Drone soccer is played indoors by teams who fly remote-controlled balls through a hanging hoop. Balls ram each other and the net posts for three minutes at a time. A supplier to clubs, schools and leagues wants a caged quadcopter for the 40 cm class (FAI F9A-A): a four-rotor aircraft fixed inside a spherical frame, sold almost ready to fly. Customers use their own 2.4 GHz transmitters.

The ball must survive ordinary knocks. When the cage or a rotor does break, a helper beside the pitch should be able to replace the damaged piece with hand tools and leave the electronics alone. The battery is changed between sets from outside the ball, without tools. Spectators and referees must see the team's colour from every side, and it must be possible to switch that colour between matches. The rotors must stop on command and when the radio signal is lost.

| Need | Target or limit |
|---|---|
| Volume | 1,000 a year |
| Smallest sphere that encloses the ball | 390 to 410 mm |
| Flying mass with battery | 1,000 g at most (class rule) |
| Supply | 14.8 V nominal |
| Play on one charge | 3 min at 330 W average |
| Rotor speed without load | about 29,000 rpm |
| Total lift at full throttle | at least 4 times the weight |
| Lift that each rotor's mount must carry | 14 N |
| Knock anywhere on the cage, no lasting damage | 115 N |
| Rotor guard | a smooth 400 mm ball pressed on the cage can't touch a rotor |
| Standing | upright, unaided, on a floor sloping 15° |
| Place of use | dry sports hall, 5 to 35 °C |

---

**What 1,000 g and 410 mm leave me**

Two limits decide most things: the class mass and the sphere. The knock of 115 N is about 12 g on the whole ball, and it comes from any side. The energy is easy: 330 W for 0.05 h is 16.5 Wh. A four-cell 1.5 Ah pack holds 14.8 × 1.5 = 22.2 Wh, so a set uses 74% of it. That pack weighs 168 g and measures 75 × 35 × 30 mm.

**How big a rotor fits behind an open lattice**

The cage must let air through, so another ball bulges into its openings. I put the rods' centrelines on a sphere of 197.5 mm radius, in the pattern of a football: pentagons and hexagons with about 80 mm between corners. With plain corners and curved rods, a 400 mm ball pressed into a hexagon comes to 175 mm from my centre. With a ring of 45 mm outside diameter at each corner it stops at 181 mm.

Four rotors of 129 mm on a 150 mm square leave 21 mm between discs, and their tips reach 171 mm from the centre. That leaves 10 mm with the rings and 4 mm without, so the rings stay. Six-inch rotors with the same gap need a 173 mm square, and their tips would reach 199 mm, into the cage itself.

**A cage that breaks in small pieces**

Two moulded hemispheres would need a mould for a piece 400 mm across, and one broken rod would scrap half the ball. I divide the sphere into twelve equal pentagons instead. Eleven are one identical panel with five rings. The twelfth is a base with a flat foot and an open middle. All are moulded in impact-modified PA6, conditioned with moisture, because they must bend before they break.

Each panel ends in five 5.5 mm stubs. Where two meet, a snap connector alone would have to carry the bending, which I estimate at 260 N mm in a 115 N knock. The connector's spine is 4.8 mm wide at its waist and 1.8 mm deep. Even as a solid bar its section modulus is 2.6 mm³, so it would see 100 MPa, beyond what toughened nylon stands. So a 3 × 25 mm carbon rod sits inside the two hollow stubs and takes bending and shear. The connector only keeps the stubs on it, against a pull of about 24 N. There are 25 such joints. The other five are sockets in the base, each with a sprung latch and a spigot in place of the rod.

**Four arms in a five-sided cage**

The lower panels offer five level struts, 72° apart. The arms stand 90° apart, so at most one arm could ever line up with a strut. I put a flat ring between them, 380 mm outside, 10 mm wide and 4 mm thick, with a pair of holes every 18°, the largest step that divides both angles. Ten nylon P-clips, two on each strut, hold the cage to it. Cut whole, the ring would take a 380 mm square of plate. As four equal quarters, each fits in about 269 × 66 mm and they nest. The arms' T-shaped heads lie across the seams and join them.

The frame is 3K woven carbon fibre epoxy plate, drilled and routed, which suits flat parts at this volume. If all 115 N passes evenly through the four arms, each carries 29 N at 131 mm from its root screw. At that hole 8.8 × 5 mm remains, so the stress is 3,770 / 36.7 = 103 MPa, with no help from the centre plates. Woven carbon carries several times that. All on one arm would be 115 × 131 / 36.7 = 410 MPa, so how the ring shares out a knock beside one arm has to be worked out before release. Glass-filled nylon of the same section, at about 7 GPa, would sag by some 25 mm. Aluminium would make the ring alone more than 50 g heavier, more than my mass margin. Two 1.5 mm plates sandwich the arm roots.

**Drives**

All four are alike, and each propeller sits straight on its motor shaft. At 1,950 rpm/V, 14.8 V gives 28,860 rpm without load. One ampere gives 4.9 mN m. The flight controller holds the pack to 100 A, or 25 A a motor, which is 0.12 N m at full throttle. After 2 s it cuts this to 60 A. The motor gives 0.2 N m at its peak and 0.1 N m lasting. Average play takes 330 of about 1,480 W. Power goes with the cube of speed and torque with its square, so 60 A gives about 0.09 N m, a little below the lasting value, and the average need is near 0.045 N m. Each channel of the speed controller is rated at 60 A, against 40 A for the motor.

I buy the wound stator, 22 × 7 mm, the magnets and two 684 bearings per motor. Base and bell are turned and milled from 7075-T6, and the shaft is turned from 303 stainless. Lift pulls the shaft upward: a washer on its lower end bears on the lower bearing, which pushes on a shoulder in the base. The rotor has 0.1 mm of end float, so the end screw can't clamp through the balls.

The propellers are polycarbonate, moulded in two hands. Rotors on one diagonal turn clockwise and those on the other anticlockwise, so the torques cancel.

**Boards, lights and leads**

Speed controller, flight controller and light board stand on four M3 screws on a 30.5 mm square, the lower two on rubber grommets. The receiver sits under the arms. Round it, four 15 mm standoffs carry the battery plate. A 3 mm rubber pad under the plate grips the pack and stands 1.35 mm proud of the screw heads beside it.

A 750 mm light strip runs round a PET hoop of 256 mm under the arms. The 54 mm left over holds a round board with switches for the team's colour and a tail light.

Three AWG20 wires run along each arm under tape. The AWG12 power pair is tied to the battery plate's tail. I make the free lead and plug from there to the pack 107 mm. The way from the tie past the nearest blade and on to the pack is 122 mm, so a loose loop can't reach it.

**Building and opening it**

The arms go between the centre plates and are left snug. The ring quarters set them square, and then the roots are tightened. Motors, boards, hoop and battery plate follow. The first lower panel is clipped on, the base snaps to it, and the other four lower panels close the bottom. Propellers go on while the top is open, then the last six panels. The pack goes in last, through the foot ring: the opening is 129 mm and the pack's diagonal 83 mm.

An upper panel comes off by lifting the connectors' spines and bending the lattice by hand until the stubs clear their rods. A lower one also needs its latch in the base lifted and two clip screws undone.

**Check against the brief**

- Volume: not costed. 1,000 a year means 11,000 panels and 25,000 connectors, all moulded.
- Enclosing sphere: met, 403 mm, set by the base's sockets.
- Mass: to be tested. I estimate 957 g. Wire and the plate's true density could bring it to 996 g, so a heavier pack is ruled out.
- Supply and play time: 14.8 V met. Three minutes is met on capacity, with 26% left, and is to be flown.
- Rotor speed: met, 28,860 rpm.
- Lift: missed after 2 s. About 11 N a rotor at 25,000 rpm gives 44 N against 9.4 N of weight, or 4.7 times, for up to 2 s. The 60 A limit then lowers it to about 3.3 times. At 85 A it would stay at 44 × 0.85^(2/3) = 39.5 N, 4.2 times the weight, but barely 4 times at 1,000 g. The 11 N is an estimate, so the measured lift must set the final limit. 85 A takes 0.11 N m a motor, above the lasting 0.1, and the XT60 plug is made for 60 A, so a higher limit needs motors and a plug rated for it. The model has neither these nor the higher limit. All three must change before release, and the heat of motors and plug has to be tested at full throttle.
- 14 N at each mount: met. It puts 14 × 57 / 36.7 = 22 MPa in the arm's root, even without the ring's support.
- Knock of 115 N: missed at the worst place. Spread over the five rings of a panel, I estimate 31 MPa in the nylon. All on one point of one ring gives about 100 MPa, and that ring yields. Before release each ring must get a deeper inner rib, worked out and tested for 115 N on one point, and the carbon ring and arm heads, which lie close behind the lower panels, must end further in to clear it. At 996 g only 4 g is free for the ribs and for stronger motors and plug, so other parts must lose mass. None of this is in the model yet. Panels are spares. Hard hits and falls from goal height will break some.
- Rotor guard: met for a ball pressed on lightly, with 10 mm left. How far the cage gives in a hard knock is to be tested. Fingers still pass through the rings, so the rotors must be disarmed before anyone reaches in, and the pack unplugged first. But its plug is inside too, so the flight controller must refuse to arm while the ball is turned over, and pack and colour are changed that way up. This block is still missing from the model; it must be added, and tested with propellers off. A ball that lands on its head can't restart unaided.
- Standing: met. The foot is flat out to 72.5 mm radius and the centre of mass lies below 187 mm, so it tips beyond 21°.
- Colour from every side: to be tested. The strip leaves a gap of 24° at the round board, which the lights beside it must cover. The colour is switched on that board, inside the cage.
- Battery change from outside, and replacing panels and propellers beside the pitch: to be tested. The pack fits through the foot ring and its strap needs no tools, but a hand must work about 100 mm deep in the upturned ball.
- Stop on command and on lost signal: to be tested on every ball before its propellers go on.
- Customers' own transmitters: open. The receiver works at 2.4 GHz, but it must also share their radio protocol. Which one that is, I have yet to learn from the buyer.
- Hall conditions: motors and boards are open, which a dry hall allows. Their temperatures at 35 °C are to be tested, as are the pack's output and the cage's toughness at 5 °C.

Pack and drives have no fuse; the flight controller only watches the voltage and limits the current. The hoop's lights have a fuse. A dead short on the light board could pull down the 5 V rail, which also feeds the receiver. The 2 A converter gives the 1.5 A fuse there only 2 / 1.5 = 1.3 times its rating, too little to open it surely. So a switch on the flight controller, limiting the light board to 1.5 A, must replace that fuse, which is still what the model shows. Receiver and controller take 0.16 A more, which would leave 0.3 A of the converter's 2 A. The switch is to be tested with a dead short.

design.py (build123d, millimetres) builds the pieces and their assembly, and ends with product, the parts list, where each made piece names the folder of its shop programs. Its other words: bodies: what moves as one, the first standing still; joins: how the copies of a body hold; joints: a tree, each at 0 in the pose drawn; order: each copy with the way it comes from, and how far; show: about six seconds of the product at work; yearly: how many are made in a year; spec: the ratings, loads, sizes and flows of such a product; drives: what moves each axis; balances: it walks, flies, swims or balances; harnesses: wires and cables with their ends, holds and runs, cut to length; tolerances: datums, sizes and fits that matter, by piece. Part 1 of 2:

FILE: design.py
"""Drone soccer ball, 40 cm class: a 5 inch quadcopter bolted into a moulded lattice sphere. The nose is toward -y."""
from math import asin, atan, cos, degrees, hypot, radians, sin, sqrt, tan

from build123d import *


def sind(angle):
    return sin(radians(angle))


def cosd(angle):
    return cos(radians(angle))


def tand(angle):
    return tan(radians(angle))


def polar(r, angle, z=0.0):
    return Vector(r * cosd(angle), r * sind(angle), z)


UP = (Align.CENTER, Align.CENTER, Align.MIN)
DOWN = (Align.CENTER, Align.CENTER, Align.MAX)
FLIP = Rot(180, 0, 0)

# Cage panel: five eyes on the corners of one pentagon of a truncated icosahedron
CAGE_GRADE = "PA6-HI, impact-modified, moisture-conditioned after moulding"
CAGE_D = 400
CENTRE_Z = 187
EYE_D, EYE_ROD = 45, 5
EYE_ANGLE = 20
STRUT_D = 5.5
BLEND_R, STUB_GAP, STUB_CHAMFER = 2.5, 0.1, 0.4
CATCH_L, CATCH_W = 2.2, 2.5  # peg window in each stub
PIN_D, PIN_L = 3, 25  # a carbon pin in the two hollow stubs carries each joint's bending and shear
PIN_BORE, PIN_BORE_L, PIN_SINK_D, DRILL_POINT = PIN_D + 0.1, PIN_L / 2 + 0.3, PIN_D + 0.6, 118
# Scalloped rib on the inner side: rows of place (degrees round an eye from its stub, mm along a strut from its middle) and depth below the rod's axis
KEEL_ROOT, KEEL_EDGE = 2.2, 1.2
KEEL_AT_STUB = [(-48, 1.5), (-32, 3.6), (-16, 5.4), (0, 6), (16, 5.4), (32, 3.6), (48, 1.5)]
KEEL_AT_STRUTS = [(90, 1.5), (108, 4), (126, 4.4), (144, 2.7), (162, 3.2), (180, 5.2), (198, 3.2), (216, 2.7), (234, 4.4), (252, 4), (270, 1.5)]
KEEL_ON_STRUT = [(12.5, 1.8), (14.5, 3.8), (17, 4.7), (20, 4.3)]
DRAFT = 2
SPHERE_R = (CAGE_D - EYE_ROD) / 2
EYE_R = (EYE_D - EYE_ROD) / 2
EYE_SPAN = degrees(asin(EYE_R / SPHERE_R))
EYE_SEAT = SPHERE_R * cosd(EYE_SPAN)
PANEL_TILT = degrees(atan(2))
JOINT_ANGLE = PANEL_TILT / 2
STUB_SPAN = JOINT_ANGLE - EYE_ANGLE - EYE_SPAN
JOINT_R, STUB_L = SPHERE_R * cosd(STUB_SPAN), SPHERE_R * sind(STUB_SPAN)
STRUT_ANGLE = degrees(atan(tand(EYE_ANGLE) * cosd(36)))
STRUT_SPAN = degrees(asin(sind(EYE_ANGLE) * sind(36))) - EYE_SPAN
STRUT_R, STRUT_L = SPHERE_R * cosd(STRUT_SPAN), 2 * SPHERE_R * sind(STRUT_SPAN)

# Panel connector
LINK_L, LINK_D, COLLAR_L = 31, 7.6, 5
SOCKET_D, MOUTH_D = STRUT_D + 0.2, STRUT_D + 0.6  # the flare leads a stub in, and lets a collar rock while the spine bows
SPINE_EDGE, WAIST_W, NOTCH_R = 2, 4.8, 3.5
PEG_AT, PEG_L, PEG_W, PEG_H, PEG_LAND, PEG_HOOK = 4, 2.2, 2.2, 0.8, 0.5, 15
PEG_PLAY = 0.1

# Cage base
FOOT_R, FOOT_ROD, FOOT_Z = 69.5, 10, 4
GROOVE_W, GROOVE_ROOF = 4, 2.8  # foot ring and legs are cored from below
BRIDGE_W = 3
LEG_D = 9
BAND_R, BAND_T, BAND_H, BAND_SPAN = 100, 1.9, 7, 22.5
TONGUE_R, TONGUE_Z, TONGUE_SPAN = 135, 45, 5
RIB_T, RIB_H = 2.3, 5.5
KNEE_WINDOW_L, KNEE_WINDOW_W, KNEE_WINDOW_FLOOR = 5.5, 4, 3.5
SOCKET_OPEN, SOCKET_SINK_D = 7.5, 6.7  # a socket is moulded open above its peg, and drilled from there to its mouth
CHEEK_L, CHEEK_H = 9.5, 2.7  # the walls beside that opening end in a flat
LATCH_T, LATCH_ROOT, LATCH_SLIT, LATCH_SLOT_FROM = 1.5, 13, 1, -2  # the spring that carries the peg in the floor of each socket
SPIGOT_D, SPIGOT_L = PIN_BORE - 0.2, 4  # a spigot at the end of each socket enters the stub's pin hole, so that the stub can't tilt off the peg

# Cage clamp: a nylon P-clip, two on each level strut
CLAMP_T, CLAMP_SLIT, CLAMP_W, CLAMP_HOLE = 1.3, 0.1, 9.5, 3.4
CLAMP_R = STRUT_R * sind(PANEL_TILT + STRUT_ANGLE)
CLAMP_Z = CENTRE_Z - STRUT_R * cosd(PANEL_TILT + STRUT_ANGLE)

# Carbon frame
FRAME_GRADE = "3K woven carbon fibre epoxy plate"
M3_CLEAR = 3.2
RING_OUT, RING_IN, RING_T = 190, 180, 4
RING_PAD_IN, RING_PAD_SPAN, RING_END_IN = 178, 4, 176
RING_SEAM, RING_STEP = 0.2, 18
BOLT_R, BOLT_PITCH = 185.5, 16
HEAD_BOLT_R, HEAD_BOLT_PITCH = 180, 7.6
ARM_W, ARM_T, ARM_HEAD_W, ARM_MITRE_GAP = 12, 5, 30, 0.2
ARM_PAD_W, ARM_PAD_IN, ARM_PAD_OUT, ARM_LOBE_AT, ARM_DIP_AT = 31, 23, 17.5, 10.5, 4
ARM_SHAFT_HOLE = 7
MOTOR_PITCH = 150
MOTOR_PCD = 16  # the standard 16 x 16 mount of a 2207 motor: four M3, opposite holes 16 apart
MOTOR_R = MOTOR_PITCH / sqrt(2)
STACK_PITCH = 30.5  # standard flight stack pattern
STACK_R, POST_R, ROOT_BOLT_R = STACK_PITCH / sqrt(2), 31.5, 49
PLATE_T, PLATE_REACH, PLATE_WAIST = 1.5, 54, 16
POST_D, POST_L = 5, 15
TRAY_T, TRAY_W, TRAY_HORN, TRAY_WAIST, TRAY_NOTCH = 2, 54, 61, 41, 20.3
TAIL_W, TAIL_Y, TAIL_HOLE_PITCH, TAIL_HOLE_Y = 20, 34, 10, 29.5  # the battery plate's tail, to which the power lead is tied
RING_TOP = CLAMP_Z - STRUT_D / 2 - CLAMP_T
ARM_TOP = RING_TOP + ARM_T
DECK_Z, BELLY_Z = ARM_TOP + PLATE_T, RING_TOP - PLATE_T
TRAY_Z = BELLY_Z - POST_L - TRAY_T

# 2207 outrunner; heights count from the top of the arm
FOOT_T, FOOT_LOBE_W, FOOT_FILLET = 3.5, 7, 4
SEAT_D, YOKE_D, TUBE_D, TUBE_BORE = 12.4, 13, 11, 8
STATOR_D, STATOR_H, STATOR_Z, STATOR_TEETH = 22, 7, 6, 12
COIL_IN, COIL_OUT, COIL_W, COIL_HEAD, TOOTH_W = 7, 10, 3.5, 1.6, 1.6
BEARING_BORE, BEARING_D, BEARING_W, BEARING_RACE = 4, 9, 4, 5.6  # 684ZZ
TUBE_TOP = STATOR_Z + STATOR_H
BEARING_Z = (2.5, TUBE_TOP - BEARING_W)
BOND, BEARING_PRESS = 0.04, 0.012
AIR_GAP, MAGNET_T, MAGNET_H, MAGNETS, MAGNET_SPAN = 0.2, 1, 8, 14, 18
MAGNET_Z = STATOR_Z + (STATOR_H - MAGNET_H) / 2
COMB_BORE, COMB_D, COMB_SPAN, COMB_CORNER = 23.2, 26.2, MAGNET_SPAN + 0.6, 1  # the bell's seats that set the magnets' pitch and height
FLUX_BORE, FLUX_D, FLUX_H = STATOR_D + 2 * (AIR_GAP + MAGNET_T), 26.8, 8
BELL_D, BELL_Z, BELL_EAVE, BELL_RIM, BELL_TOP, BELL_ROOF = 28, 4.5, 15.6, 16.6, 17.5, 15.2
BELL_SEAT_D = 12
BOSS_D, BOSS_Z = 10, 14.3  # the boss under the bell's roof, into which the shaft is pressed
VENTS, VENT_IN, VENT_OUT, VENT_CORNER, SPOKE_W = 6, 5.6, 11.5, 1.2, 1.6
SHAFT_D, SHAFT_PRESS, SHAFT_TOP, SHAFT_THREAD = 5, 0.03, 30.5, 7.5
SHAFT_FLANGE_D, SHAFT_FLANGE_T, SHAFT_NECK_D = 7, 1, 5.4
JOURNAL_D, END_FLOAT = BEARING_BORE - 0.01, 0.1  # 4 g6, so that the bell lifts out
SHAFT_END = BEARING_Z[0] - END_FLOAT
FLOAT_BAND = 0.03  # either way, on the shaft's end and both bearing shoulders, so that the end screw never clamps through the balls
SHAFT_BORE, SHAFT_BORE_L = 2, 7
END_SCREW_D, END_TAP_L, END_DRILL_D, END_DRILL_L = 2, 4.5, 1.6, 6
WASHER_D, WASHER_BORE, WASHER_T = 5.5, 2.2, 0.5
EDGE = 0.3

# Propeller: rows of radius, leading edge, trailing edge, height of the chord's middle, blade angle, thickness
HUB_D, HUB_H, HUB_BORE = 13, 6.5, 5.05
HUB_POCKET_R, HUB_POCKET_W, HUB_POCKET_H = 4.5, 1.8, 4.5
BLADE_LAND = 0.6
BLADE = [(4.2, 3, -4.6, 3.3, 28, 2.6), (12, 5, -5.5, 3.3, 27, 1.7), (21, 6, -7.5, 3.1, 23.5, 1.5), (31, 5.5, -7.5, 3.3, 23, 1.4),
         (42, 3.5, -7.5, 3.9, 21, 1.3), (53, 0.5, -8, 4.5, 17, 1.1), (60, -2, -8.2, 4.8, 15, 1.1), (64, -4.8, -8, 5, 14, 1.1)]
PROP_NUT_H, PROP_NUT_AF, PROP_NUT_FLANGE = 5.8, 8, 10

# Flight stack
PCB_T, PCB_W, PCB_CORNER, PCB_HOLE = 1.6, 37, 3, 4
GROMMET_D, GROMMET_LONG, GROMMET_SHORT = 6, 4, 2.2
NUT_AF, NUT_H, LOCK_NUT_H = 5.5, 2.4, 4
ESC_W, ESC_L, ESC_TAB_W, ESC_TAB_L, ESC_PAD_PITCH, POWER_PITCH = 46, 40, 18, 8, 4.4, 11
ESC_Z = DECK_Z + NUT_H + GROMMET_LONG
FC_Z = ESC_Z + PCB_T + 2 * GROMMET_SHORT
SPACER_D, SPACER_T = 6, 1  # keeps the light board's underside clear of the USB socket, however hard the grommets are squeezed
LIGHT_Z = FC_Z + PCB_T + GROMMET_LONG + SPACER_T
SH_H = 2.9  # JST SH socket
SOCKET_INSET = PCB_W / 2 - 3.4
FC_SOCKETS = {"esc": -4.5, "light": 7.3, "spare": -7.5, "receiver": -6.5, "hoop": 7.7}  # along their edges
LIGHT_SOCKET_X, LIGHT_COLUMN, LIGHT_ROW = 0, 7, 6
CAP_D, CAP_L, CAP_PITCH, CAP_LEG_D, CAP_Y = 10, 20, 5, 0.6, 22.5  # it hangs under the battery tab, seated on the board
RX_W, RX_L, RX_H = 12, 19, 3.5
LEAD_TIE, LEAD_WAY = Vector(TAIL_HOLE_PITCH / 2, TAIL_Y + 5, TRAY_Z + TRAY_T / 2), Vector(cosd(40), 0, -sind(40))  # where the power lead passes the tail
XT60_AT = LEAD_TIE + LEAD_WAY * 23  # plugged in, the pair lies behind the pack, out of the blades' reach
PACK_L, PACK_W, PACK_H = 75, 35, 30  # a 4S 1.5 Ah pack, filling the strap
PAD_L, PAD_W, PAD_T, PAD_CORNER, PAD_RIM = 50, 32, 3, 3, 8  # thicker than the screw heads beside it
STRAP_W, STRAP_T = 20, 1.2
PACK_Z = TRAY_Z - PAD_T - PACK_H

# Light hoop
HOOP_R, HOOP_T, HOOP_H, HOOP_SEAM = 128, 1, 10, 0.2
STRIP_T, STRIP_LEDS, LED_PITCH, LED_W, LED_H = 0.3, 45, 50 / 3, 5, 1.5
TIE_W, TIE_T, TIE_HEAD = 2.5, 1, 4.2
HOOP_Z = RING_TOP - 2 * TIE_T - HOOP_H / 2
SELECTOR_D, SELECTOR_ANGLE, SELECTOR_TIE_PITCH = 33, 86, 12.5
NECK_L, NECK_H = TIE_W + 0.3, 7  # each end of the band is necked, and hooks behind one tie of the colour selector
SLOT_L, SLOT_W = 3.6, 1.4

ARM_ANGLES = (135, 225, 315, 45)
ROTORS = ("rotor rear right", "rotor front right", "rotor front left", "rotor rear left")
BLADE_ANGLES = (193, 3, 179, 22)
CLAMP_ANGLES = [-90 + 72 * k for k in range(5)]


def rounded(corners):
    """A face from corners (x, y, radius)."""
    with BuildSketch(mode=Mode.PRIVATE) as outline:
        Polygon(*[c[:2] for c in corners], align=None)
        for x, y, r in corners:
            if r:
                fillet(outline.vertices().sort_by_distance((x, y, 0))[0], r)
    return outline.sketch


def turned(points):
    """A solid of revolution about z from (radius, z) points."""
    with BuildPart(mode=Mode.PRIVATE) as body:
        with BuildSketch(Plane.XZ):
            Polygon(*points, align=None)
        revolve(axis=Axis.Z)
    return body.part


def rod(length, d):
    """A round-ended rod along x; its length counts between the centres of its ends."""
    with BuildPart(mode=Mode.PRIVATE) as body:
        with BuildSketch(Plane.XZ):
            SlotCenterToCenter(length, d)
            split(bisect_by=Plane.XZ)
        revolve(axis=Axis.X)
    return body.part


def pocket(length, width, depth, draft=1):
    """A rectangular pocket with its floor at z = 0, widening upward."""
    more = 2 * depth * tand(draft)
    with BuildPart(mode=Mode.PRIVATE) as body:
        with BuildSketch(Plane((0, 0, depth), x_dir=(1, 0, 0), z_dir=(0, 0, -1))):
            Rectangle(length + more, width + more)
        extrude(amount=depth, taper=draft)
    return body.part


def sector(inner, outer, span):
    """A piece of a ring, centred on the x axis."""
    with BuildSketch(mode=Mode.PRIVATE) as face:
        Circle(outer)
        Circle(inner, mode=Mode.SUBTRACT)
        Polygon((0, 0), (2 * outer, -2 * outer * tand(span / 2)), (2 * outer, 2 * outer * tand(span / 2)), align=None, mode=Mode.INTERSECT)
    return face.sketch


# ---------------------------------------------------------------- cage
# A joint's own frame: x along the stub toward its tip, z out of the ball.
JOINT = Rot(0, JOINT_ANGLE, 0) * Pos(0, 0, JOINT_R)
EYE = Rot(0, EYE_ANGLE, 0) * Pos(0, 0, EYE_SEAT)
# The middles of the two struts of that eye: x toward the eye
STRUTS = [Rot(0, 0, 36 * side) * Rot(0, STRUT_ANGLE, 0) * Pos(0, 0, STRUT_R) * Rot(0, 0, -90 * side) for side in (1, -1)]
# A socket of the base: x toward its mouth, z into the ball.
SOCKET = Pos(0, 0, CENTRE_Z) * Rot(0, -JOINT_ANGLE, 0) * Pos(0, 0, -JOINT_R)
MOUTH = (SOCKET * Pos(LINK_L / 2, 0, 0)).position
BAND_Z = MOUTH.Z - (MOUTH.X - BAND_R) * tand(JOINT_ANGLE)
FIVE = [Rot(0, 0, 72 * k) for k in range(5)]


def keel(rows):
    """A tapered rib that hangs along the mould's draw, through rows of (point, way across, depth)."""
    sections = []
    for point, across, depth in rows:
        side = Vector(across.X, across.Y, 0).normalized()
        corners = ((KEEL_ROOT, 0), (KEEL_EDGE, depth), (-KEEL_EDGE, depth), (-KEEL_ROOT, 0))
        sections.append(Wire.make_polygon([point + side * wide / 2 - Vector(0, 0, down) for wide, down in corners]))
    return Solid.make_loft(sections)


def pin_bore():
    """The drilled and countersunk hole for the pin, in a joint's frame."""
    r, sink = PIN_BORE / 2, PIN_SINK_D / 2
    return Rot(0, -90, 0) * turned([(0, STUB_GAP), (sink, STUB_GAP), (r, STUB_GAP + sink - r), (r, PIN_BORE_L), (0, PIN_BORE_L + r / tand(DRILL_POINT / 2))])


def make_cage_panel(drilled=True):
    catch = (JOINT * Pos(PEG_PLAY - PEG_AT, 0, STRUT_D / 2)).position
    stub, strut, bore = split(rod(2 * STUB_L, STRUT_D), Plane.YZ.offset(-STUB_GAP), Keep.BOTTOM), rod(STRUT_L, STRUT_D), pin_bore()
    window = split(Pos(catch.X - CATCH_L / 2, 0, catch.Z - STRUT_D * 0.7) * pocket(CATCH_L, CATCH_W, 2 * STRUT_D), Plane(JOINT))
    ribs = [keel([((EYE * Pos(polar(EYE_R, a))).position, polar(1, a), depth) for a, depth in rows]) for rows in (KEEL_AT_STUB, KEEL_AT_STRUTS)]
    ribs += [keel([((place * Pos(x, 0)).position, Plane(place).y_dir, depth) for x, depth in KEEL_ON_STRUT]) for place in STRUTS]
    with BuildPart() as panel:
        with Locations(*[turn * EYE * Rot(0, 0, 180) for turn in FIVE]):
            eyes = Torus(EYE_R, EYE_ROD / 2)
        rods = [turn * one for turn in FIVE for one in (JOINT * stub, STRUTS[0] * strut)]
        add(rods)
        fillet(new_edges(eyes, *rods, combined=panel.part), BLEND_R)
        chamfer(panel.faces().filter_by(GeomType.PLANE).edges(), STUB_CHAMFER)
        with PolarLocations(0, 5):
            for rib in ribs:
                add(rib)
            add(window, mode=Mode.SUBTRACT)
            if drilled:
                add(JOINT * bore, mode=Mode.SUBTRACT)
    return panel.part


def peg():
    """The barb in the roof of a socket whose mouth is toward +x: a ramp in front, and behind it a hooked face that a pull draws deeper in."""
    root, tip = SOCKET_D / 2 + PEG_PLAY, SOCKET_D / 2 - PEG_H
    with BuildPart(mode=Mode.PRIVATE) as barb:
        with BuildSketch(Plane.XZ):
            Polygon((PEG_AT, tip), (PEG_AT + PEG_LAND, tip), (PEG_AT + PEG_L, root), (PEG_AT + (root - tip) * tand(PEG_HOOK), root), align=None)
        extrude(amount=PEG_W / 2, both=True)
    return barb.part


def collar_bore():
    """The flared bore of the connector's collar at +x."""
    with BuildPart(mode=Mode.PRIVATE) as bore:
        with Locations(Plane.YZ.offset(LINK_L / 2 - COLLAR_L)):
            Cone(SOCKET_D / 2, MOUTH_D / 2, COLLAR_L, align=UP)
    return bore.part


def make_panel_connector():
    """It only keeps the two stubs on their pin: the spine is a shallow leaf that bows outward as a stub passes its peg."""
    barb, flare = peg(), collar_bore()
    with BuildPart() as link:
        with BuildSketch(Plane.YZ):
            Circle(LINK_D / 2)
            Circle(SOCKET_D / 2, mode=Mode.SUBTRACT)
        extrude(amount=LINK_L / 2, both=True)
        with BuildSketch(Plane.XZ):
            with Locations((0, SPINE_EDGE)):
                Rectangle(LINK_L - 2 * COLLAR_L, LINK_D, align=(Align.CENTER, Align.MAX))
        extrude(amount=LINK_D, both=True, mode=Mode.SUBTRACT)
        with GridLocations(0, WAIST_W + 2 * NOTCH_R, 1, 2):
            Hole(NOTCH_R)
        with PolarLocations(0, 2):
            add(flare, mode=Mode.SUBTRACT)
            add(barb)
    return link.part


def make_joint_pin():
    with BuildPart() as pin:
        Cylinder(PIN_D / 2, PIN_L, rotation=(0, 90, 0))
        chamfer(pin.edges().filter_by(GeomType.CIRCLE), EDGE)
    return pin.part


def blade_section(thick, high):
    """An upright wall's section, drafted up and down from its middle."""
    edge = thick / 2 - high / 2 * tand(DRAFT)
    return [(thick / 2, 0), (edge, high / 2), (-edge, high / 2), (-thick / 2, 0), (-edge, -high / 2), (edge, -high / 2)]


def upright_wall(path, thick, high, closed=False):
    """A thin upright wall through the points of a path, mitred at its corners; one solid a stretch."""
    level = [Vector(p.X, p.Y, 0) for p in path]
    count, sections = len(path), []
    for k, point in enumerate(path):
        before = (level[k] - level[k - 1]) if k or closed else level[1] - level[0]
        after = (level[(k + 1) % count] - level[k]) if k < count - 1 or closed else before
        heading = (before.normalized() + after.normalized()).normalized()
        across = heading.cross(Vector(0, 0, 1)) / heading.dot(after.normalized())
        sections.append(Wire.make_polygon([point + across * u + Vector(0, 0, v) for u, v in blade_section(thick, high)]))
    return [Solid.make_loft([sections[k], sections[(k + 1) % count]], ruled=True) for k in range(count if closed else count - 1)]


def socket_bore():
    """The room for a stub in a leg, with its lead-in, in the socket's frame."""
    r, sink, mouth = SOCKET_D / 2, SOCKET_SINK_D / 2, LINK_L / 2
    return Rot(0, 90, 0) * turned([(0, -EDGE), (r, -EDGE), (r, mouth - sink + r), (sink, mouth), (0, mouth)])


def socket_window():
    """The opening over the inner stretch of a socket, drawn along the mould's pull."""
    r = SOCKET_D / 2
    start, end = (SOCKET * Pos(-EDGE, 0, r)).position, (SOCKET * Pos(SOCKET_OPEN, 0, -r)).position
    shaft = pocket(end.X - start.X, SOCKET_D, 2 * LEG_D)
    with BuildPart(mode=Mode.PRIVATE) as window:
        with Locations(((start.X + end.X) / 2, 0, SOCKET.position.Z - r)):
            add(shaft)
        split(bisect_by=Plane(SOCKET * Plane.YZ.offset(-EDGE).location))
    return window.part


def cheek_flat():
    """A flat across a socket's two cheeks, which leaves a land on each, in the socket's frame."""
    with BuildPart(mode=Mode.PRIVATE) as flat:
        with BuildSketch(Plane.XZ):
            Polygon((0, CHEEK_H), (CHEEK_L, CHEEK_H), (CHEEK_L + CHEEK_H, 2 * CHEEK_H), (-CHEEK_H, 2 * CHEEK_H), align=None)
        extrude(amount=LEG_D / 2, both=True)
    return flat.part


def knee_window():
    return Pos(BAND_R + 1, 0, BAND_Z + KNEE_WINDOW_FLOOR) * pocket(KNEE_WINDOW_L, KNEE_WINDOW_W, LEG_D)


def latch_slot():
    """The opening in a socket's floor in which the latch lies, drawn along the mould's pull."""
    start, end = ((SOCKET * Pos(x, 0, -SOCKET_D / 2)).position for x in (LATCH_SLOT_FROM, LATCH_ROOT))
    shaft = pocket(end.X - start.X, PEG_W + 2 * LATCH_SLIT, 2 * LEG_D, draft=0.5)
    with BuildPart(mode=Mode.PRIVATE) as slot:
        with Locations(Pos((start.X + end.X) / 2, 0, end.Z + SOCKET_D / 2) * FLIP):
            add(shaft)
        split(bisect_by=Plane(SOCKET).offset(SOCKET_D / 4), keep=Keep.BOTTOM)
    return slot.part


def latch():
    """A leaf rooted at the socket's mouth, so that a pull on the stub leans it into the stub's window; z points out of the ball."""
    top, back = SOCKET_D / 2 - PEG_H, SOCKET_D / 2 + LATCH_T
    with BuildPart(mode=Mode.PRIVATE) as leaf:
        with BuildSketch(Plane.XZ):
            Polygon((PEG_AT, top), (LATCH_ROOT + 1, top), (LATCH_ROOT + 1, back), (PEG_AT + (back - top) * tand(PEG_HOOK), back), align=None)
        extrude(amount=PEG_W / 2, both=True)
    return leaf.part


def make_cage_base():
    root, knee = Vector(FOOT_R, 0, FOOT_Z), Vector(BAND_R, 0, BAND_Z)
    shin = Plane(root, x_dir=knee - root, z_dir=(knee - root).cross(Vector(0, 1, 0)))
    shin_l = (knee - root).length
    half_tongue = [polar(BAND_R, BAND_SPAN, BAND_Z), polar(TONGUE_R, 36 - TONGUE_SPAN, TONGUE_Z)]
    band = [knee, polar(BAND_R, BAND_SPAN / 2, BAND_Z), *half_tongue, polar(TONGUE_R, 36 + TONGUE_SPAN, TONGUE_Z),
            polar(BAND_R, 72 - BAND_SPAN, BAND_Z), polar(BAND_R, 72 - BAND_SPAN / 2, BAND_Z)]
    walls = upright_wall([p.rotate(Axis.Z, 72 * k) for k in range(5) for p in band], BAND_T, BAND_H, closed=True)
    rib = upright_wall([polar(FOOT_R, 36, FOOT_Z), polar(BAND_R, 36, BAND_Z), polar(TONGUE_R * cosd(TONGUE_SPAN), 36, TONGUE_Z)], RIB_T, RIB_H)
    leaf, barb, slot = SOCKET * FLIP * latch(), SOCKET * FLIP * peg(), latch_slot()
    spigot = SOCKET * Pos((SPIGOT_L - SPIGOT_D) / 2, 0) * rod(SPIGOT_L, SPIGOT_D)
    rooms = [SOCKET * socket_bore(), split(socket_window(), Plane(SOCKET).offset(-EDGE)), knee_window(), SOCKET * cheek_flat()]
    with BuildPart() as leg:
        with BuildLine():
            Polyline(root, knee, MOUTH)
        with BuildSketch(Plane(root, x_dir=shin.z_dir, z_dir=knee - root)):
            Circle(LEG_D / 2)
        sweep(transition=Transition.RIGHT)
    with BuildPart() as flute:
        with BuildSketch():
            with Locations(((FOOT_R + FOOT_ROD / 2 + BAND_R) / 2, 0)):
                Rectangle(BAND_R - FOOT_R - FOOT_ROD / 2, GROOVE_W)
        extrude(amount=shin_l, taper=1)
        split(bisect_by=shin.offset(LEG_D / 2 - GROOVE_ROOF), keep=Keep.BOTTOM)
    with BuildPart() as groove:
        with BuildSketch(Plane.XZ):
            with Locations((FOOT_R, 0)):
                Trapezoid(GROOVE_W, FOOT_Z + FOOT_ROD / 2 - GROOVE_ROOF, 90 - DRAFT, align=(Align.CENTER, Align.MIN))
        revolve(axis=Axis.Z)
        with BuildSketch():
            with PolarLocations(FOOT_R, 5, 36):
                Rectangle(FOOT_ROD, BRIDGE_W)
        extrude(amount=FOOT_ROD, taper=-1, mode=Mode.SUBTRACT)
    with BuildPart() as base:
        with Locations(Pos(0, 0, FOOT_Z) * Rot(0, 0, 18)):
            Torus(FOOT_R, FOOT_ROD / 2)
        add(walls)
        with Locations(*FIVE):
            add(rib)
            add(leg.part)
            add(flute.part, mode=Mode.SUBTRACT)
            add(slot, mode=Mode.SUBTRACT)
            add(leaf)
            for room in rooms:
                add(room, mode=Mode.SUBTRACT)
            add(barb)
            add(spigot)
        split(bisect_by=Plane.XY)
        add(groove.part, mode=Mode.SUBTRACT)
    return base.part


def make_cage_clamp():
    """Sold standing open in a vee that takes the strut; drawn as its screw closes it."""
    loop, reach = STRUT_D / 2 + CLAMP_T, CLAMP_R - BOLT_R
    with BuildPart() as clamp:
        with BuildSketch(Plane.XY.offset(-loop)):
            Rectangle(reach, CLAMP_W, align=(Align.MAX, Align.CENTER))
            with Locations((-reach, 0)):
                Circle(CLAMP_W / 2)
        extrude(amount=2 * CLAMP_T + CLAMP_SLIT)
        Cylinder(loop, CLAMP_W, rotation=(90, 0, 0))
        with BuildSketch(Plane.XZ):
            Circle(STRUT_D / 2)
            with Locations((0, -STRUT_D / 2)):
                Rectangle(reach + CLAMP_W, CLAMP_SLIT, align=(Align.MAX, Align.MIN))
        extrude(amount=CLAMP_W, both=True, mode=Mode.SUBTRACT)
        with Locations((-reach, 0)):
            Hole(CLAMP_HOLE / 2)
    return clamp.part


# ---------------------------------------------------------------- carbon frame
MOTOR_BOLTS = [Pos(polar(MOTOR_PCD / 2, 45 + 90 * k)) for k in range(4)]
HEAD_BOLTS = [(r, side * pitch / 2) for r, pitch in ((BOLT_R, BOLT_PITCH), (HEAD_BOLT_R, HEAD_BOLT_PITCH)) for side in (1, -1)]


def make_arm():
    side, pad, head = ARM_W / 2, ARM_PAD_W / 2, ARM_HEAD_W / 2
    lobes = [(ARM_LOBE_AT, pad - 2, 4), (ARM_DIP_AT, pad - 2.5, 3)]
    half = [(side + ARM_MITRE_GAP, side, 0), (MOTOR_R - ARM_PAD_IN, side, 16),
            *[(MOTOR_R - x, y, r) for x, y, r in lobes], (MOTOR_R, pad, 3), *[(MOTOR_R + x, y, r) for x, y, r in lobes[::-1]],
            (MOTOR_R + ARM_PAD_OUT, side, 7), (RING_END_IN - 3, side, 4), (RING_PAD_IN, head - 5, 3), (RING_PAD_IN, head, 1), (RING_OUT, head, 0)]
    outline = rounded([(ARM_MITRE_GAP, 0, 1), *[(x, -y, r) for x, y, r in half], *half[::-1]])
    with BuildPart() as arm:
        with BuildSketch():
            add(outline)
            Circle(RING_OUT - 0.5, mode=Mode.INTERSECT)
        extrude(amount=ARM_T)
        with Locations((STACK_R, 0), (POST_R, 0), (ROOT_BOLT_R, 0), *HEAD_BOLTS):
            Hole(M3_CLEAR / 2)
        with Locations((MOTOR_R, 0)):
            Hole(ARM_SHAFT_HOLE / 2)
            with Locations(*MOTOR_BOLTS):
                Hole(M3_CLEAR / 2)
    return arm.part


def make_ring_segment():
    """A quarter of the ring, with a pair of clamp holes every 18 degrees, so that any quarter serves five clamps and four arms."""
    end = 45 - degrees(RING_SEAM / 2 / BOLT_R)
    ramp = RING_PAD_SPAN / 5
    stations = [RING_STEP * k for k in range(-2, 3)]
    # Inner edge from one end to the middle: radius, from, to
    steps = [(RING_END_IN, end, end - RING_PAD_SPAN), (RING_PAD_IN, end - RING_PAD_SPAN - ramp, 2 * RING_STEP - RING_PAD_SPAN),
             (RING_IN, 2 * RING_STEP - RING_PAD_SPAN - ramp, RING_STEP + RING_PAD_SPAN + ramp),
             (RING_PAD_IN, RING_STEP + RING_PAD_SPAN, RING_STEP - RING_PAD_SPAN), (RING_IN, RING_STEP - RING_PAD_SPAN - ramp, RING_PAD_SPAN + ramp)]
    arcs = [(RING_OUT, -end, end), *steps, (RING_PAD_IN, RING_PAD_SPAN, -RING_PAD_SPAN), *[(r, -b, -a) for r, a, b in steps[::-1]]]
    with BuildPart() as segment:
        with BuildSketch() as outline:
            with BuildLine():
                for (r, a, b), (next_r, next_a, _) in zip(arcs, arcs[1:] + arcs[:1]):
                    ThreePointArc(polar(r, a), polar(r, (a + b) / 2), polar(r, b))
                    Line(polar(r, b), polar(next_r, next_a))
            make_face()
            fillet([v for v in outline.vertices() if abs(v.Y) < v.X * tand(end - 1)], 2)
        extrude(amount=RING_T)
        with Locations(*[Rot(0, 0, a) * Pos(BOLT_R, side * BOLT_PITCH / 2) for a in stations for side in (1, -1)],
                       *[Rot(0, 0, -45 if y > 0 else 45) * Pos(x, y) for x, y in HEAD_BOLTS]):
            Hole(M3_CLEAR / 2)
    return segment.part


def make_centre_plate():
    with BuildPart() as plate:
        with BuildSketch() as outline:
            with PolarLocations(0, 2, 0, 180):
                RectangleRounded(2 * PLATE_REACH, ARM_W, ARM_W / 3)
            fillet(outline.vertices().sort_by_distance((0, 0, 0))[:4], PLATE_WAIST)
        extrude(amount=PLATE_T)
        for r in (STACK_R, POST_R, ROOT_BOLT_R):
            with PolarLocations(r, 4):
                Hole(M3_CLEAR / 2)
    return plate.part


def make_battery_plate():
    edge, horn, notch = TRAY_W / 2, TRAY_HORN / 2, TRAY_NOTCH / 2
    quarter = [(edge - 1, notch, 1.6), (horn, notch, 1), (horn, notch + 7, 1), (edge, notch + 9, 2), (edge, edge, 2),
               (notch + 6, edge, 2), (notch + 1, TRAY_WAIST / 2, 2)]
    half = quarter + [(-x, y, r) for x, y, r in quarter[::-1]]
    rear = [*quarter[:-2], (TAIL_W / 2, edge, 2), (TAIL_W / 2, TAIL_Y, 3)]
    outline = rounded(rear + [(-x, y, r) for x, y, r in rear[::-1]] + [(-x, -y, r) for x, y, r in half])
    with BuildPart() as plate:
        with BuildSketch():
            add(outline)
            RectangleRounded(PAD_L - 2 * PAD_RIM, PAD_W - 2 * PAD_RIM, PAD_CORNER, mode=Mode.SUBTRACT)  # lightening window inside the grip pad
        extrude(amount=TRAY_T)
        with PolarLocations(POST_R, 4, 45):
            Hole(M3_CLEAR / 2)
        with Locations((0, TAIL_HOLE_Y)), GridLocations(TAIL_HOLE_PITCH, 0, 2, 1):
            Hole(M3_CLEAR / 2)
    return plate.part


def make_grip_pad():
    with BuildPart() as pad:
        with BuildSketch():
            RectangleRounded(PAD_L, PAD_W, PAD_CORNER)
            RectangleRounded(PAD_L - 2 * PAD_RIM, PAD_W - 2 * PAD_RIM, PAD_CORNER, mode=Mode.SUBTRACT)
        extrude(amount=PAD_T)
    return pad.part


# ---------------------------------------------------------------- motor and propeller
def make_motor_base():
    tube, seat, lower = (TUBE_D - BOND) / 2, (BEARING_D - BEARING_PRESS) / 2, BEARING_Z[0] + BEARING_W
    post = turned([(0, FOOT_T), (SEAT_D / 2, FOOT_T), (SEAT_D / 2, STATOR_Z), (tube, STATOR_Z), (tube, TUBE_TOP - EDGE), (tube - EDGE, TUBE_TOP), (0, TUBE_TOP)])
    bore = turned([(0, 0), (seat + EDGE, 0), (seat, EDGE), (seat, lower), (TUBE_BORE / 2, lower), (TUBE_BORE / 2, BEARING_Z[1]), (seat, BEARING_Z[1]),
                   (seat, TUBE_TOP - EDGE), (seat + EDGE, TUBE_TOP), (0, TUBE_TOP)])
    with BuildPart() as base:
        with BuildSketch() as foot:
            with PolarLocations(0, 2, 45, 180):
                SlotCenterToCenter(MOTOR_PCD, FOOT_LOBE_W)
            fillet(foot.vertices().sort_by_distance((0, 0, 0))[:4], FOOT_FILLET)
        extrude(amount=FOOT_T)
        add(post)
        add(bore, mode=Mode.SUBTRACT)
        with Locations(*MOTOR_BOLTS):
            Hole(3 / 2)  # M3
    return base.part


def make_stator_core():
    with BuildPart() as core:
        with BuildSketch():
            Circle(STATOR_D / 2)
            Circle(hypot(COIL_OUT, COIL_W / 2) + 0.05, mode=Mode.SUBTRACT)
            with PolarLocations(STATOR_D / 2, STATOR_TEETH, 180 / STATOR_TEETH):
                Rectangle(3, TOOTH_W, mode=Mode.SUBTRACT)
            Circle(YOKE_D / 2)
            with PolarLocations(0, STATOR_TEETH):
                Rectangle(STATOR_D / 2 - 0.5, TOOTH_W, align=(Align.MIN, Align.CENTER))
            Circle(TUBE_D / 2, mode=Mode.SUBTRACT)
        extrude(amount=STATOR_H)
    return core.part


def make_stator_winding():
    with BuildPart() as coil:
        with BuildSketch(Plane.YZ.offset(COIL_IN)):
            with Locations((0, STATOR_H / 2)):
                RectangleRounded(COIL_W, STATOR_H + 2 * COIL_HEAD, COIL_HEAD)
                Rectangle(TOOTH_W, STATOR_H, mode=Mode.SUBTRACT)
        extrude(amount=COIL_OUT - COIL_IN)
    with BuildPart() as winding:
        # The links from coil to coil
        with BuildSketch(Plane.XY.offset(-COIL_HEAD - 0.4)):
            Circle(COIL_IN + 1.5)
            Circle(COIL_IN + 0.4, mode=Mode.SUBTRACT)
        extrude(amount=1)
        with PolarLocations(0, STATOR_TEETH):
            add(coil.part)
    return winding.part


SLEEVE_FROM, SLEEVE_TO, SLEEVE_W, SLEEVE_H = 8.1, 19, 6, 2.8
SLEEVE_Z = STATOR_Z - COIL_HEAD - 0.4 - SLEEVE_H / 2


def make_lead_sleeve():
    with BuildPart() as sleeve:
        with BuildSketch(Plane.YZ.offset(-SLEEVE_TO)):
            SlotOverall(SLEEVE_W, SLEEVE_H)
        extrude(amount=SLEEVE_TO - SLEEVE_FROM)
    return sleeve.part


def vent():
    """One window between two spokes of the bell."""
    span = 360 / VENTS
    room = sector(VENT_IN, VENT_OUT, span)
    with BuildSketch(mode=Mode.PRIVATE) as window:
        add(room)
        with Locations(Rot(0, 0, span / 2), Rot(0, 0, -span / 2)):
            Rectangle(BELL_D, SPOKE_W, mode=Mode.SUBTRACT)
        fillet([v for v in window.vertices() if abs(v.Y) > 0.1], VENT_CORNER)
    return window.sketch


def magnet_seat():
    """One gap between two teeth of the bell's comb."""
    room = sector(COIL_OUT, COMB_D / 2, COMB_SPAN)
    with BuildSketch(mode=Mode.PRIVATE) as seat:
        add(room)
        fillet([v for v in seat.vertices() if v.X > COMB_BORE / 2 and abs(v.Y) > 0.1], COMB_CORNER)
    return seat.sketch


def make_motor_bell():
    skirt, bore = BELL_D / 2, SHAFT_D / 2
    cup = turned([(bore + EDGE, BOSS_Z), (BOSS_D / 2, BOSS_Z), (BOSS_D / 2, BELL_ROOF),
                  (COMB_BORE / 2, BELL_ROOF), (COMB_BORE / 2, BELL_Z + FLUX_H), (FLUX_D / 2, BELL_Z + FLUX_H),
                  (FLUX_D / 2, BELL_Z), (skirt, BELL_Z), (skirt, BELL_EAVE), (skirt - (BELL_RIM - BELL_EAVE), BELL_RIM),
                  (BELL_SEAT_D / 2, BELL_TOP), (bore, BELL_TOP), (bore, BOSS_Z + EDGE)])
    window, seat = vent(), magnet_seat()
    with BuildPart() as bell:
        add(cup)
        with BuildSketch(Plane.XY.offset(BELL_ROOF)):
            with PolarLocations(0, VENTS):
                add(window)
        extrude(amount=BELL_TOP - BELL_ROOF, mode=Mode.SUBTRACT)
        with BuildSketch(Plane.XY.offset(MAGNET_Z)):
            with PolarLocations(0, MAGNETS):
                add(seat)
        extrude(amount=MAGNET_H, mode=Mode.SUBTRACT)
    return bell.part


def make_flux_ring():
    with BuildPart() as ring:
        Cylinder((FLUX_D - BOND) / 2, FLUX_H, align=UP)
        chamfer(ring.edges().sort_by(Axis.Z)[-1], EDGE)
        Hole(FLUX_BORE / 2)
    return ring.part


def make_magnet():
    face = sector(FLUX_BORE / 2 - MAGNET_T, (FLUX_BORE - BOND) / 2, MAGNET_SPAN)
    with BuildPart() as magnet:
        extrude(face, amount=MAGNET_H, dir=(0, 0, 1))
    return magnet.part


def make_motor_shaft():
    journal, press, stud, under = JOURNAL_D / 2, (SHAFT_D + SHAFT_PRESS) / 2, SHAFT_D / 2, BOSS_Z - SHAFT_FLANGE_T
    body = turned([(0, SHAFT_END), (journal - EDGE, SHAFT_END), (journal, SHAFT_END + EDGE), (journal, TUBE_TOP), (SHAFT_NECK_D / 2, TUBE_TOP),
                   (SHAFT_NECK_D / 2, under), (SHAFT_FLANGE_D / 2, under), (SHAFT_FLANGE_D / 2, BOSS_Z), (press, BOSS_Z), (press, BELL_TOP),
                   (stud, BELL_TOP + EDGE), (stud, SHAFT_TOP - 2 * EDGE), (stud - 2 * EDGE, SHAFT_TOP), (0, SHAFT_TOP)])
    with BuildPart() as shaft:
        add(body)
        with Locations((0, 0, SHAFT_TOP)):
            Cylinder(SHAFT_BORE / 2, SHAFT_BORE_L, align=DOWN, mode=Mode.SUBTRACT)
        with Locations((0, 0, SHAFT_END)):
            Cylinder(END_SCREW_D / 2, END_TAP_L, align=UP, mode=Mode.SUBTRACT)
            Cylinder(END_DRILL_D / 2, END_DRILL_L, align=UP, mode=Mode.SUBTRACT)
    return shaft.part


def tube(outside, bore, length, edge=0.0):
    with BuildPart() as ring:
        Cylinder(outside / 2, length, align=UP)
        if edge:
            chamfer(ring.edges().filter_by(GeomType.CIRCLE), edge)
        Hole(bore / 2)
    return ring.part


def make_bearing_outer_ring():
    return tube(BEARING_D, BEARING_RACE + 0.1, BEARING_W, EDGE)


def make_bearing_inner_ring():
    return tube(BEARING_RACE, BEARING_BORE, BEARING_W)


def make_shaft_washer():
    return tube(WASHER_D, WASHER_BORE, WASHER_T)


def chord_point(row, share, lift=0.0):
    """A point of a blade's section: share 0 at the leading edge, 1 at the trailing edge, lift above the chord."""
    x, lead, trail, z, angle, _ = row
    y = lead + (trail - lead) * share
    return Vector(x, y, z + (y - (lead + trail) / 2) * tand(angle) + lift)


def make_propeller_ccw():
    land = BLADE_LAND / 2
    with BuildPart() as blade:
        sections = []
        for row in BLADE:
            crown = row[-1] - land
            with BuildLine(mode=Mode.PRIVATE) as foil:
                Polyline(chord_point(row, 0, land), chord_point(row, 0, -land), chord_point(row, 1, -land), chord_point(row, 1, land))
                Bezier(chord_point(row, 1, land), chord_point(row, 0.3, 2 * crown - land), chord_point(row, 0, land))
            sections.append(Face(foil.wire()))
        loft(sections)
    rim = HUB_D / 2 - HUB_H / 2 * tand(1)
    hub = turned([(0, 0), (rim, 0), (HUB_D / 2, HUB_H / 2), (rim, HUB_H), (0, HUB_H)])
    with BuildPart() as propeller:
        with Locations(Rot(0, 0, 60)):
            add(hub)
        with PolarLocations(0, 3):
            add(blade.part)
        Cone(HUB_BORE / 2 + HUB_H * tand(0.6), HUB_BORE / 2, HUB_H, align=UP, mode=Mode.SUBTRACT)
        with PolarLocations(HUB_POCKET_R, 6, 30):
            Cone(HUB_POCKET_W / 2, HUB_POCKET_W / 2 - HUB_POCKET_H * tand(1), HUB_POCKET_H, align=UP, mode=Mode.SUBTRACT)
    return propeller.part


def make_propeller_cw():
    other = make_propeller_ccw()
    with BuildPart() as propeller:
        mirror(other, about=Plane.XZ)
    return propeller.part


def make_propeller_nut():
    with BuildPart() as nut:
        with BuildSketch():
            RegularPolygon(PROP_NUT_AF / 2, 6, major_radius=False)
        extrude(amount=PROP_NUT_H - 1.6)
        Cylinder(PROP_NUT_AF / 2 - 0.1, PROP_NUT_H, align=UP)
        fillet(nut.edges().sort_by(Axis.Z)[-1], 0.9)
        Cylinder(PROP_NUT_FLANGE / 2, 1, align=UP)
        Hole(SHAFT_D / 2)
    return nut.part


# ---------------------------------------------------------------- boards, supply and lights
def stack_board(hole):
    with BuildPart() as board:
        with BuildSketch():
            RectangleRounded(PCB_W, PCB_W, PCB_CORNER)
        extrude(amount=PCB_T)
        with GridLocations(STACK_PITCH, STACK_PITCH, 2, 2):
            Hole(hole / 2)
    return board.part


def make_flight_controller():
    return stack_board(PCB_HOLE)


def make_light_board():
    return stack_board(M3_CLEAR)


def make_colour_selector():
    with BuildPart() as board:
        with BuildSketch():
            Circle(SELECTOR_D / 2)
            with GridLocations(SELECTOR_TIE_PITCH, NECK_H + TIE_T, 2, 2):
                SlotOverall(SLOT_L, SLOT_W, mode=Mode.SUBTRACT)
        extrude(amount=PCB_T)
    return board.part


def make_speed_controller():
    with BuildPart() as esc:
        with BuildSketch():
            RectangleRounded(ESC_W, ESC_L, PCB_CORNER)
            with Locations((0, ESC_L / 2)):
                RectangleRounded(ESC_TAB_W, 2 * ESC_TAB_L, 1)
            with GridLocations(ESC_W, ESC_PAD_PITCH, 2, 7):
                Circle(0.6, mode=Mode.SUBTRACT)
        extrude(amount=PCB_T)
        with GridLocations(STACK_PITCH, STACK_PITCH, 2, 2):
            Hole(PCB_HOLE / 2)
        with Locations((0, CAP_Y)), GridLocations(CAP_PITCH, 0, 2, 1):
            Hole(CAP_LEG_D / 2 + 0.05)
        # Twenty-four switches on top; four controllers, their gate drivers and the signal socket below
        with Locations((0, 0, PCB_T)), GridLocations(22, 0, 2, 1), GridLocations(5, 3.9, 2, 6):
            Box(3.3, 3.3, 0.9, align=UP)
        with GridLocations(9, 13, 4, 2):
            Box(4, 4, 0.9, align=DOWN)
        with Locations((0, -ESC_L / 2)):
            Box(12, 4.3, SH_H, align=(Align.CENTER, Align.MIN, Align.MAX))
    return esc.part


def make_grommet():
    outer, waist = GROMMET_D / 2, PCB_HOLE / 2
    with BuildPart() as grommet:
        with BuildSketch(Plane.XZ) as section:
            Polygon((1.5, -GROMMET_LONG), (outer, -GROMMET_LONG), (outer, 0), (waist, 0), (waist, PCB_T), (outer, PCB_T),
                    (outer, PCB_T + GROMMET_SHORT), (1.5, PCB_T + GROMMET_SHORT), align=None)
            rim = section.vertices().group_by(Axis.X)[-1].sort_by(Axis.Y)
            fillet([rim[0], rim[-1]], 0.7)
        revolve(axis=Axis.Z)
    return grommet.part


def make_stack_spacer():
    return tube(SPACER_D, M3_CLEAR, SPACER_T)


def make_capacitor():
    with BuildPart() as can:
        Cylinder(CAP_D / 2, CAP_L, align=DOWN)
        fillet(can.edges().filter_by(GeomType.CIRCLE), 0.4)
        with GridLocations(CAP_PITCH, 0, 2, 1):
            Cylinder(CAP_LEG_D / 2, PCB_T + EDGE, align=UP)
    return can.part


def make_receiver():
    with BuildPart() as receiver:
        Box(RX_W, RX_L, RX_H, align=DOWN)
        fillet(receiver.edges().filter_by(Axis.Y), 1)
    return receiver.part


def make_battery():
    with BuildPart() as pack:
        Box(PACK_L, PACK_W, PACK_H, align=UP)
        fillet(pack.edges().filter_by(Axis.Y), 6)
        fillet(pack.faces().filter_by(Axis.Y).edges(), 2)
    return pack.part


def make_battery_strap():
    """Round the pack and the battery plate; z = 0 is the pack's underside."""
    end, top = PACK_L / 2, PACK_H + PAD_T + TRAY_T
    half = [(end, 0, 6), (end, PACK_H, 6), (TRAY_W / 2 - 1, top, 1)]
    inside = rounded(half + [(-x, z, r) for x, z, r in half[::-1]])
    with BuildPart() as strap:
        with BuildSketch(Plane.XZ):
            add(inside)
            offset(amount=STRAP_T)
            # The tail, folded back through its buckle
            with Locations((end + 2 * STRAP_T, PACK_H * 0.65)):
                SlotOverall(PACK_H * 0.7, 3.5 * STRAP_T, rotation=90)
            add(inside, mode=Mode.SUBTRACT)
        extrude(amount=STRAP_W / 2, both=True)
    return strap.part


def make_hoop_band():
    """Its ends meet on +x, where the colour selector and its two ties splice them."""
    with BuildPart() as band:
        with BuildSketch():
            Circle(HOOP_R)
            Circle(HOOP_R - HOOP_T, mode=Mode.SUBTRACT)
            with Locations((HOOP_R, 0)):
                Rectangle(4 * HOOP_T, HOOP_SEAM, mode=Mode.SUBTRACT)
        extrude(amount=HOOP_H / 2, both=True)
        neck = degrees(SELECTOR_TIE_PITCH / 2 / (HOOP_R - HOOP_T / 2))
        with Locations(*[Rot(0, 0, a) * Pos(HOOP_R, 0, z) for a in (neck, -neck) for z in (HOOP_H / 2, -HOOP_H / 2)]):
            Box(4 * HOOP_T, NECK_L, HOOP_H - NECK_H, mode=Mode.SUBTRACT)
    return band.part


LED_STEP = degrees(LED_PITCH / HOOP_R)
STRIP_START = 180 - STRIP_LEDS * LED_STEP / 2


def make_light_strip():
    span, face = STRIP_LEDS * LED_STEP, HOOP_R + STRIP_T / 2
    outward = (Align.MIN, Align.CENTER, Align.CENTER)
    under_ties = [(a - SELECTOR_ANGLE) % 360 for a in ARM_ANGLES]
    gaps = [(k, STRIP_START + k * LED_STEP) for k in range(1, STRIP_LEDS)]
    gaps = [(k, a) for k, a in gaps if min(abs(a - t) for t in under_ties) > LED_STEP / 3]
    with BuildPart() as strip:
        with BuildSketch(Plane.XZ.rotated((0, 0, STRIP_START))):
            with Locations((face, 0)):
                Rectangle(STRIP_T, HOOP_H)
        revolve(axis=Axis.Z, revolution_arc=span)
        with PolarLocations(face, STRIP_LEDS, STRIP_START + LED_STEP / 2, span):
            Box(LED_H + STRIP_T / 2, LED_W, LED_W, align=outward)
        with PolarLocations(HOOP_R + STRIP_T + LED_H, STRIP_LEDS, STRIP_START + LED_STEP / 2, span):
            Cylinder(LED_W * 0.4, 0.6, rotation=(0, 90, 0), mode=Mode.SUBTRACT)
        # One and two resistors by turns between the LEDs, and four cutting pads after every third
        with Locations(*[Rot(0, 0, a) * Pos(face, y) for k, a in gaps for y in ((), (-1.8, 1.8), (0,))[k % 3]]):
            Box(0.7, 1.6, 3.2, align=outward)
        with Locations(*[Rot(0, 0, a) * Pos(face, 0, z) for k, a in gaps if not k % 3 for z in (-3.3, -1.1, 1.1, 3.3)]):
            Box(0.3, 5, 1.2, align=outward)
    return strip.part


def cable_tie(wide, high, head):
    """Drawn tight round a rectangle in the xz plane; head: the place of its lock."""
    with BuildPart() as tie:
        Box(wide + 2 * TIE_T, TIE_W, high + 2 * TIE_T)
        fillet(tie.edges().filter_by(Axis.Y), TIE_T)
        with Locations(head):
            Box(TIE_HEAD, TIE_HEAD, TIE_HEAD)
        Box(wide, 2 * TIE_HEAD, high, mode=Mode.SUBTRACT)
    return tie.part

def make_arm_tie():
    return cable_tie(ARM_W, ARM_T + TIE_T, ((ARM_W + TIE_HEAD) / 2, 0, -TIE_T))


def make_hoop_tie():
    return cable_tie(TIE_W, HOOP_H + TIE_T, (-(TIE_W + TIE_HEAD) / 2, 0, 0))


def make_selector_tie():
    wide = PCB_T + HOOP_T + 0.2
    return cable_tie(wide, NECK_H, (-(wide + TIE_HEAD) / 2, 0, -TIE_T))


# ---------------------------------------------------------------- fasteners
def pan_screw(d, length, head_d, head_h):
    """ISO 7045, with its cross recess."""
    with BuildPart() as screw:
        Cylinder(head_d / 2, head_h, align=UP)
        fillet(screw.edges().sort_by(Axis.Z)[-1], 0.55 * head_h)
        Cylinder(d / 2, length, align=DOWN)
        chamfer(screw.edges().sort_by(Axis.Z)[0], 0.12 * d)
        for plane in (Plane.XZ, Plane.YZ):
            with BuildSketch(plane):
                Polygon((-d / 2, head_h), (-d / 8, 0.4 * head_h), (d / 8, 0.4 * head_h), (d / 2, head_h), align=None)
            extrude(amount=d / 9, both=True, mode=Mode.SUBTRACT)
    return screw.part


def make_frame_screw():
    return pan_screw(3, 14, 5.6, 2.4)


def make_short_screw():
    """ISO 7380 M3 x 8, with its hexagon socket."""
    d, length, head_d, head_h, key = 3, 8, 5.7, 1.65, 2
    with BuildPart() as screw:
        with BuildSketch(Plane.XZ):
            with BuildLine():
                Polyline((1.3, head_h), (0, head_h), (0, 0), (head_d / 2, 0), (head_d / 2, 0.25))
                RadiusArc((1.3, head_h), (head_d / 2, 0.25), d)
            make_face()
        revolve(axis=Axis.Z)
        Cylinder(d / 2, length, align=DOWN)
        chamfer(screw.edges().sort_by(Axis.Z)[0], 0.12 * d)
        with BuildSketch(Plane.XY.offset(head_h)):
            RegularPolygon(key / 2, 6, major_radius=False)
        extrude(amount=-1.1, mode=Mode.SUBTRACT)
    return screw.part


def make_stack_screw():
    return pan_screw(3, 35, 5.6, 2.4)


def make_shaft_screw():
    return pan_screw(END_SCREW_D, 4, 4, 1.6)


def m3_nut(height):
    with BuildPart() as nut:
        Cylinder(NUT_AF / sqrt(3), NUT_H, align=UP)
        chamfer(nut.edges().filter_by(GeomType.CIRCLE), 0.35)
        with BuildSketch():
            RegularPolygon(NUT_AF / 2 - 0.01, 6, major_radius=False)
        extrude(amount=NUT_H, mode=Mode.INTERSECT)
        if height > NUT_H:
            Cylinder(2.6, height, align=UP)
            fillet(nut.edges().sort_by(Axis.Z)[-1], 0.7)
        Hole(3 / 2)
    return nut.part


def make_lock_nut():
    return m3_nut(LOCK_NUT_H)


def make_stack_nut():
    return m3_nut(NUT_H)


def make_standoff():
    return tube(POST_D, 3, POST_L, EDGE)


# ---------------------------------------------------------------- places
BALL = Pos(0, 0, CENTRE_Z)
# Five lower panels, five upper ones, and the top
PANELS = [*[BALL * Rot(0, 0, a) * Rot(0, 180 - PANEL_TILT, 0) for a in CLAMP_ANGLES],
          *[BALL * Rot(0, 0, a + 36) * Rot(0, PANEL_TILT, 0) * Rot(0, 0, 180) for a in CLAMP_ANGLES], BALL * Rot(0, 0, 90)]
STUBS = [(n, panel * turn * JOINT) for n, panel in enumerate(PANELS, 1) for turn in FIVE]
# A connector wherever two stubs meet: the earlier panel, the later one, the place
LINKS = [(a, b, place) for a, place in STUBS for b, other in STUBS if a < b and (place.position - other.position).length < 1]
CLAMPS = [Rot(0, 0, a) for a in CLAMP_ANGLES]
ARMS = [Rot(0, 0, a) for a in ARM_ANGLES]
MOTORS = [arm * Pos(MOTOR_R, 0, ARM_TOP) for arm in ARMS]
SPINNERS = [Pos(motor.position) * Rot(0, 0, a) for motor, a in zip(MOTORS, BLADE_ANGLES)]
STACK = [arm * Pos(STACK_R, 0) for arm in ARMS]
POSTS = [arm * Pos(POST_R, 0) for arm in ARMS]
# Bolts with a lock nut: place, height under the head, height over the nut
BOLTS = [*[(arm * Pos(ROOT_BOLT_R, 0), DECK_Z, BELLY_Z) for arm in ARMS],
         *[(arm * Pos(x, y) * Rot(0, 0, 7 if y > 0 else -7), ARM_TOP, RING_TOP - RING_T) for arm in ARMS for x, y in HEAD_BOLTS],
         *[(clamp * Pos(BOLT_R, side * BOLT_PITCH / 2), RING_TOP + 2 * CLAMP_T + CLAMP_SLIT, RING_TOP - RING_T) for clamp in CLAMPS for side in (1, -1)]]
HOOP = Pos(0, 0, HOOP_Z) * Rot(0, 0, SELECTOR_ANGLE)
SELECTOR = HOOP * Pos(HOOP_R, 0) * Plane.YZ.location

if __name__ == "__main__":
    panel, connector, joint_pin, clamp = make_cage_panel(), make_panel_connector(), make_joint_pin(), make_cage_clamp()
    arm, segment, plate, standoff = make_arm(), make_ring_segment(), make_centre_plate(), make_standoff()
    motor_base, core, winding, sleeve = make_motor_base(), make_stator_core(), make_stator_winding(), make_lead_sleeve()
    outer_ring, inner_ring, washer, shaft_screw = make_bearing_outer_ring(), make_bearing_inner_ring(), make_shaft_washer(), make_shaft_screw()
    bell, flux_ring, magnet, shaft = make_motor_bell(), make_flux_ring(), make_magnet(), make_motor_shaft()
    prop_cw, prop_ccw, prop_nut = make_propeller_cw(), make_propeller_ccw(), make_propeller_nut()
    frame_screw, short_screw, stack_screw = make_frame_screw(), make_short_screw(), make_stack_screw()
    lock_nut, stack_nut, grommet, spacer = make_lock_nut(), make_stack_nut(), make_grommet(), make_stack_spacer()
    arm_tie, hoop_tie, selector_tie = make_arm_tie(), make_hoop_tie(), make_selector_tie()

    assembly = Compound(children=[
        CLAMPS[0] * make_cage_base(),  # Cage base-1
        *[place * panel for place in PANELS],  # Cage panel
        *[place * connector for _, _, place in LINKS],  # Panel connector
        *[place * joint_pin for _, _, place in LINKS],  # Joint pin
        *[place * Pos(CLAMP_R, side * BOLT_PITCH / 2, CLAMP_Z) * clamp for place in CLAMPS for side in (1, -1)],  # Cage clamp
        *[place * Rot(0, 0, 45) * Pos(0, 0, RING_TOP - RING_T) * segment for place in ARMS],  # Ring segment
        *[place * Pos(0, 0, RING_TOP) * arm for place in ARMS],  # Arm
        *[Pos(0, 0, z) * Rot(0, 0, 45) * plate for z in (BELLY_Z, ARM_TOP)],  # Centre plate
        *[place * Pos(0, 0, BELLY_Z - POST_L) * standoff for place in POSTS],  # Standoff
        Pos(0, 0, TRAY_Z) * make_battery_plate(),  # Battery plate-1
        Pos(0, 0, TRAY_Z - PAD_T) * make_grip_pad(),  # Grip pad-1
        Pos(0, 0, PACK_Z) * make_battery(),  # Battery-1
        Pos(0, 0, PACK_Z) * make_battery_strap(),  # Battery strap-1
        *[place * motor_base for place in MOTORS],  # Motor base
        *[place * Pos(0, 0, STATOR_Z) * core for place in MOTORS],  # Stator core
        *[place * Pos(0, 0, STATOR_Z) * winding for place in MOTORS],  # Stator winding
        *[place * Pos(0, 0, SLEEVE_Z) * sleeve for place in MOTORS],  # Lead sleeve
        *[place * Pos(0, 0, z) * outer_ring for place in MOTORS for z in BEARING_Z],  # Bearing outer ring
        *[place * Pos(0, 0, z) * inner_ring for place in MOTORS for z in BEARING_Z],  # Bearing inner ring
        *[place * shaft for place in SPINNERS],  # Motor shaft
        *[place * bell for place in SPINNERS],  # Motor bell
        *[place * Pos(0, 0, BELL_Z) * flux_ring for place in SPINNERS],  # Flux ring
        *[place * Rot(0, 0, 360 * k / MAGNETS) * Pos(0, 0, MAGNET_Z) * magnet for place in SPINNERS for k in range(MAGNETS)],  # Magnet
        *[place * Pos(0, 0, SHAFT_END - WASHER_T) * washer for place in SPINNERS],  # Shaft washer
        *[place * Pos(0, 0, SHAFT_END - WASHER_T) * FLIP * shaft_screw for place in SPINNERS],  # Shaft screw, thread lock
        *[place * Pos(0, 0, BELL_TOP) * prop_cw for place in SPINNERS[0::2]],  # Propeller CW
        *[place * Pos(0, 0, BELL_TOP) * prop_ccw for place in SPINNERS[1::2]],  # Propeller CCW
        *[place * Pos(0, 0, BELL_TOP + HUB_H) * prop_nut for place in SPINNERS],  # Propeller nut
        Pos(0, 0, ESC_Z) * make_speed_controller(),  # Speed controller-1
        Pos(0, 0, FC_Z) * make_flight_controller(),  # Flight controller-1
        Pos(0, 0, LIGHT_Z) * make_light_board(),  # Light board-1
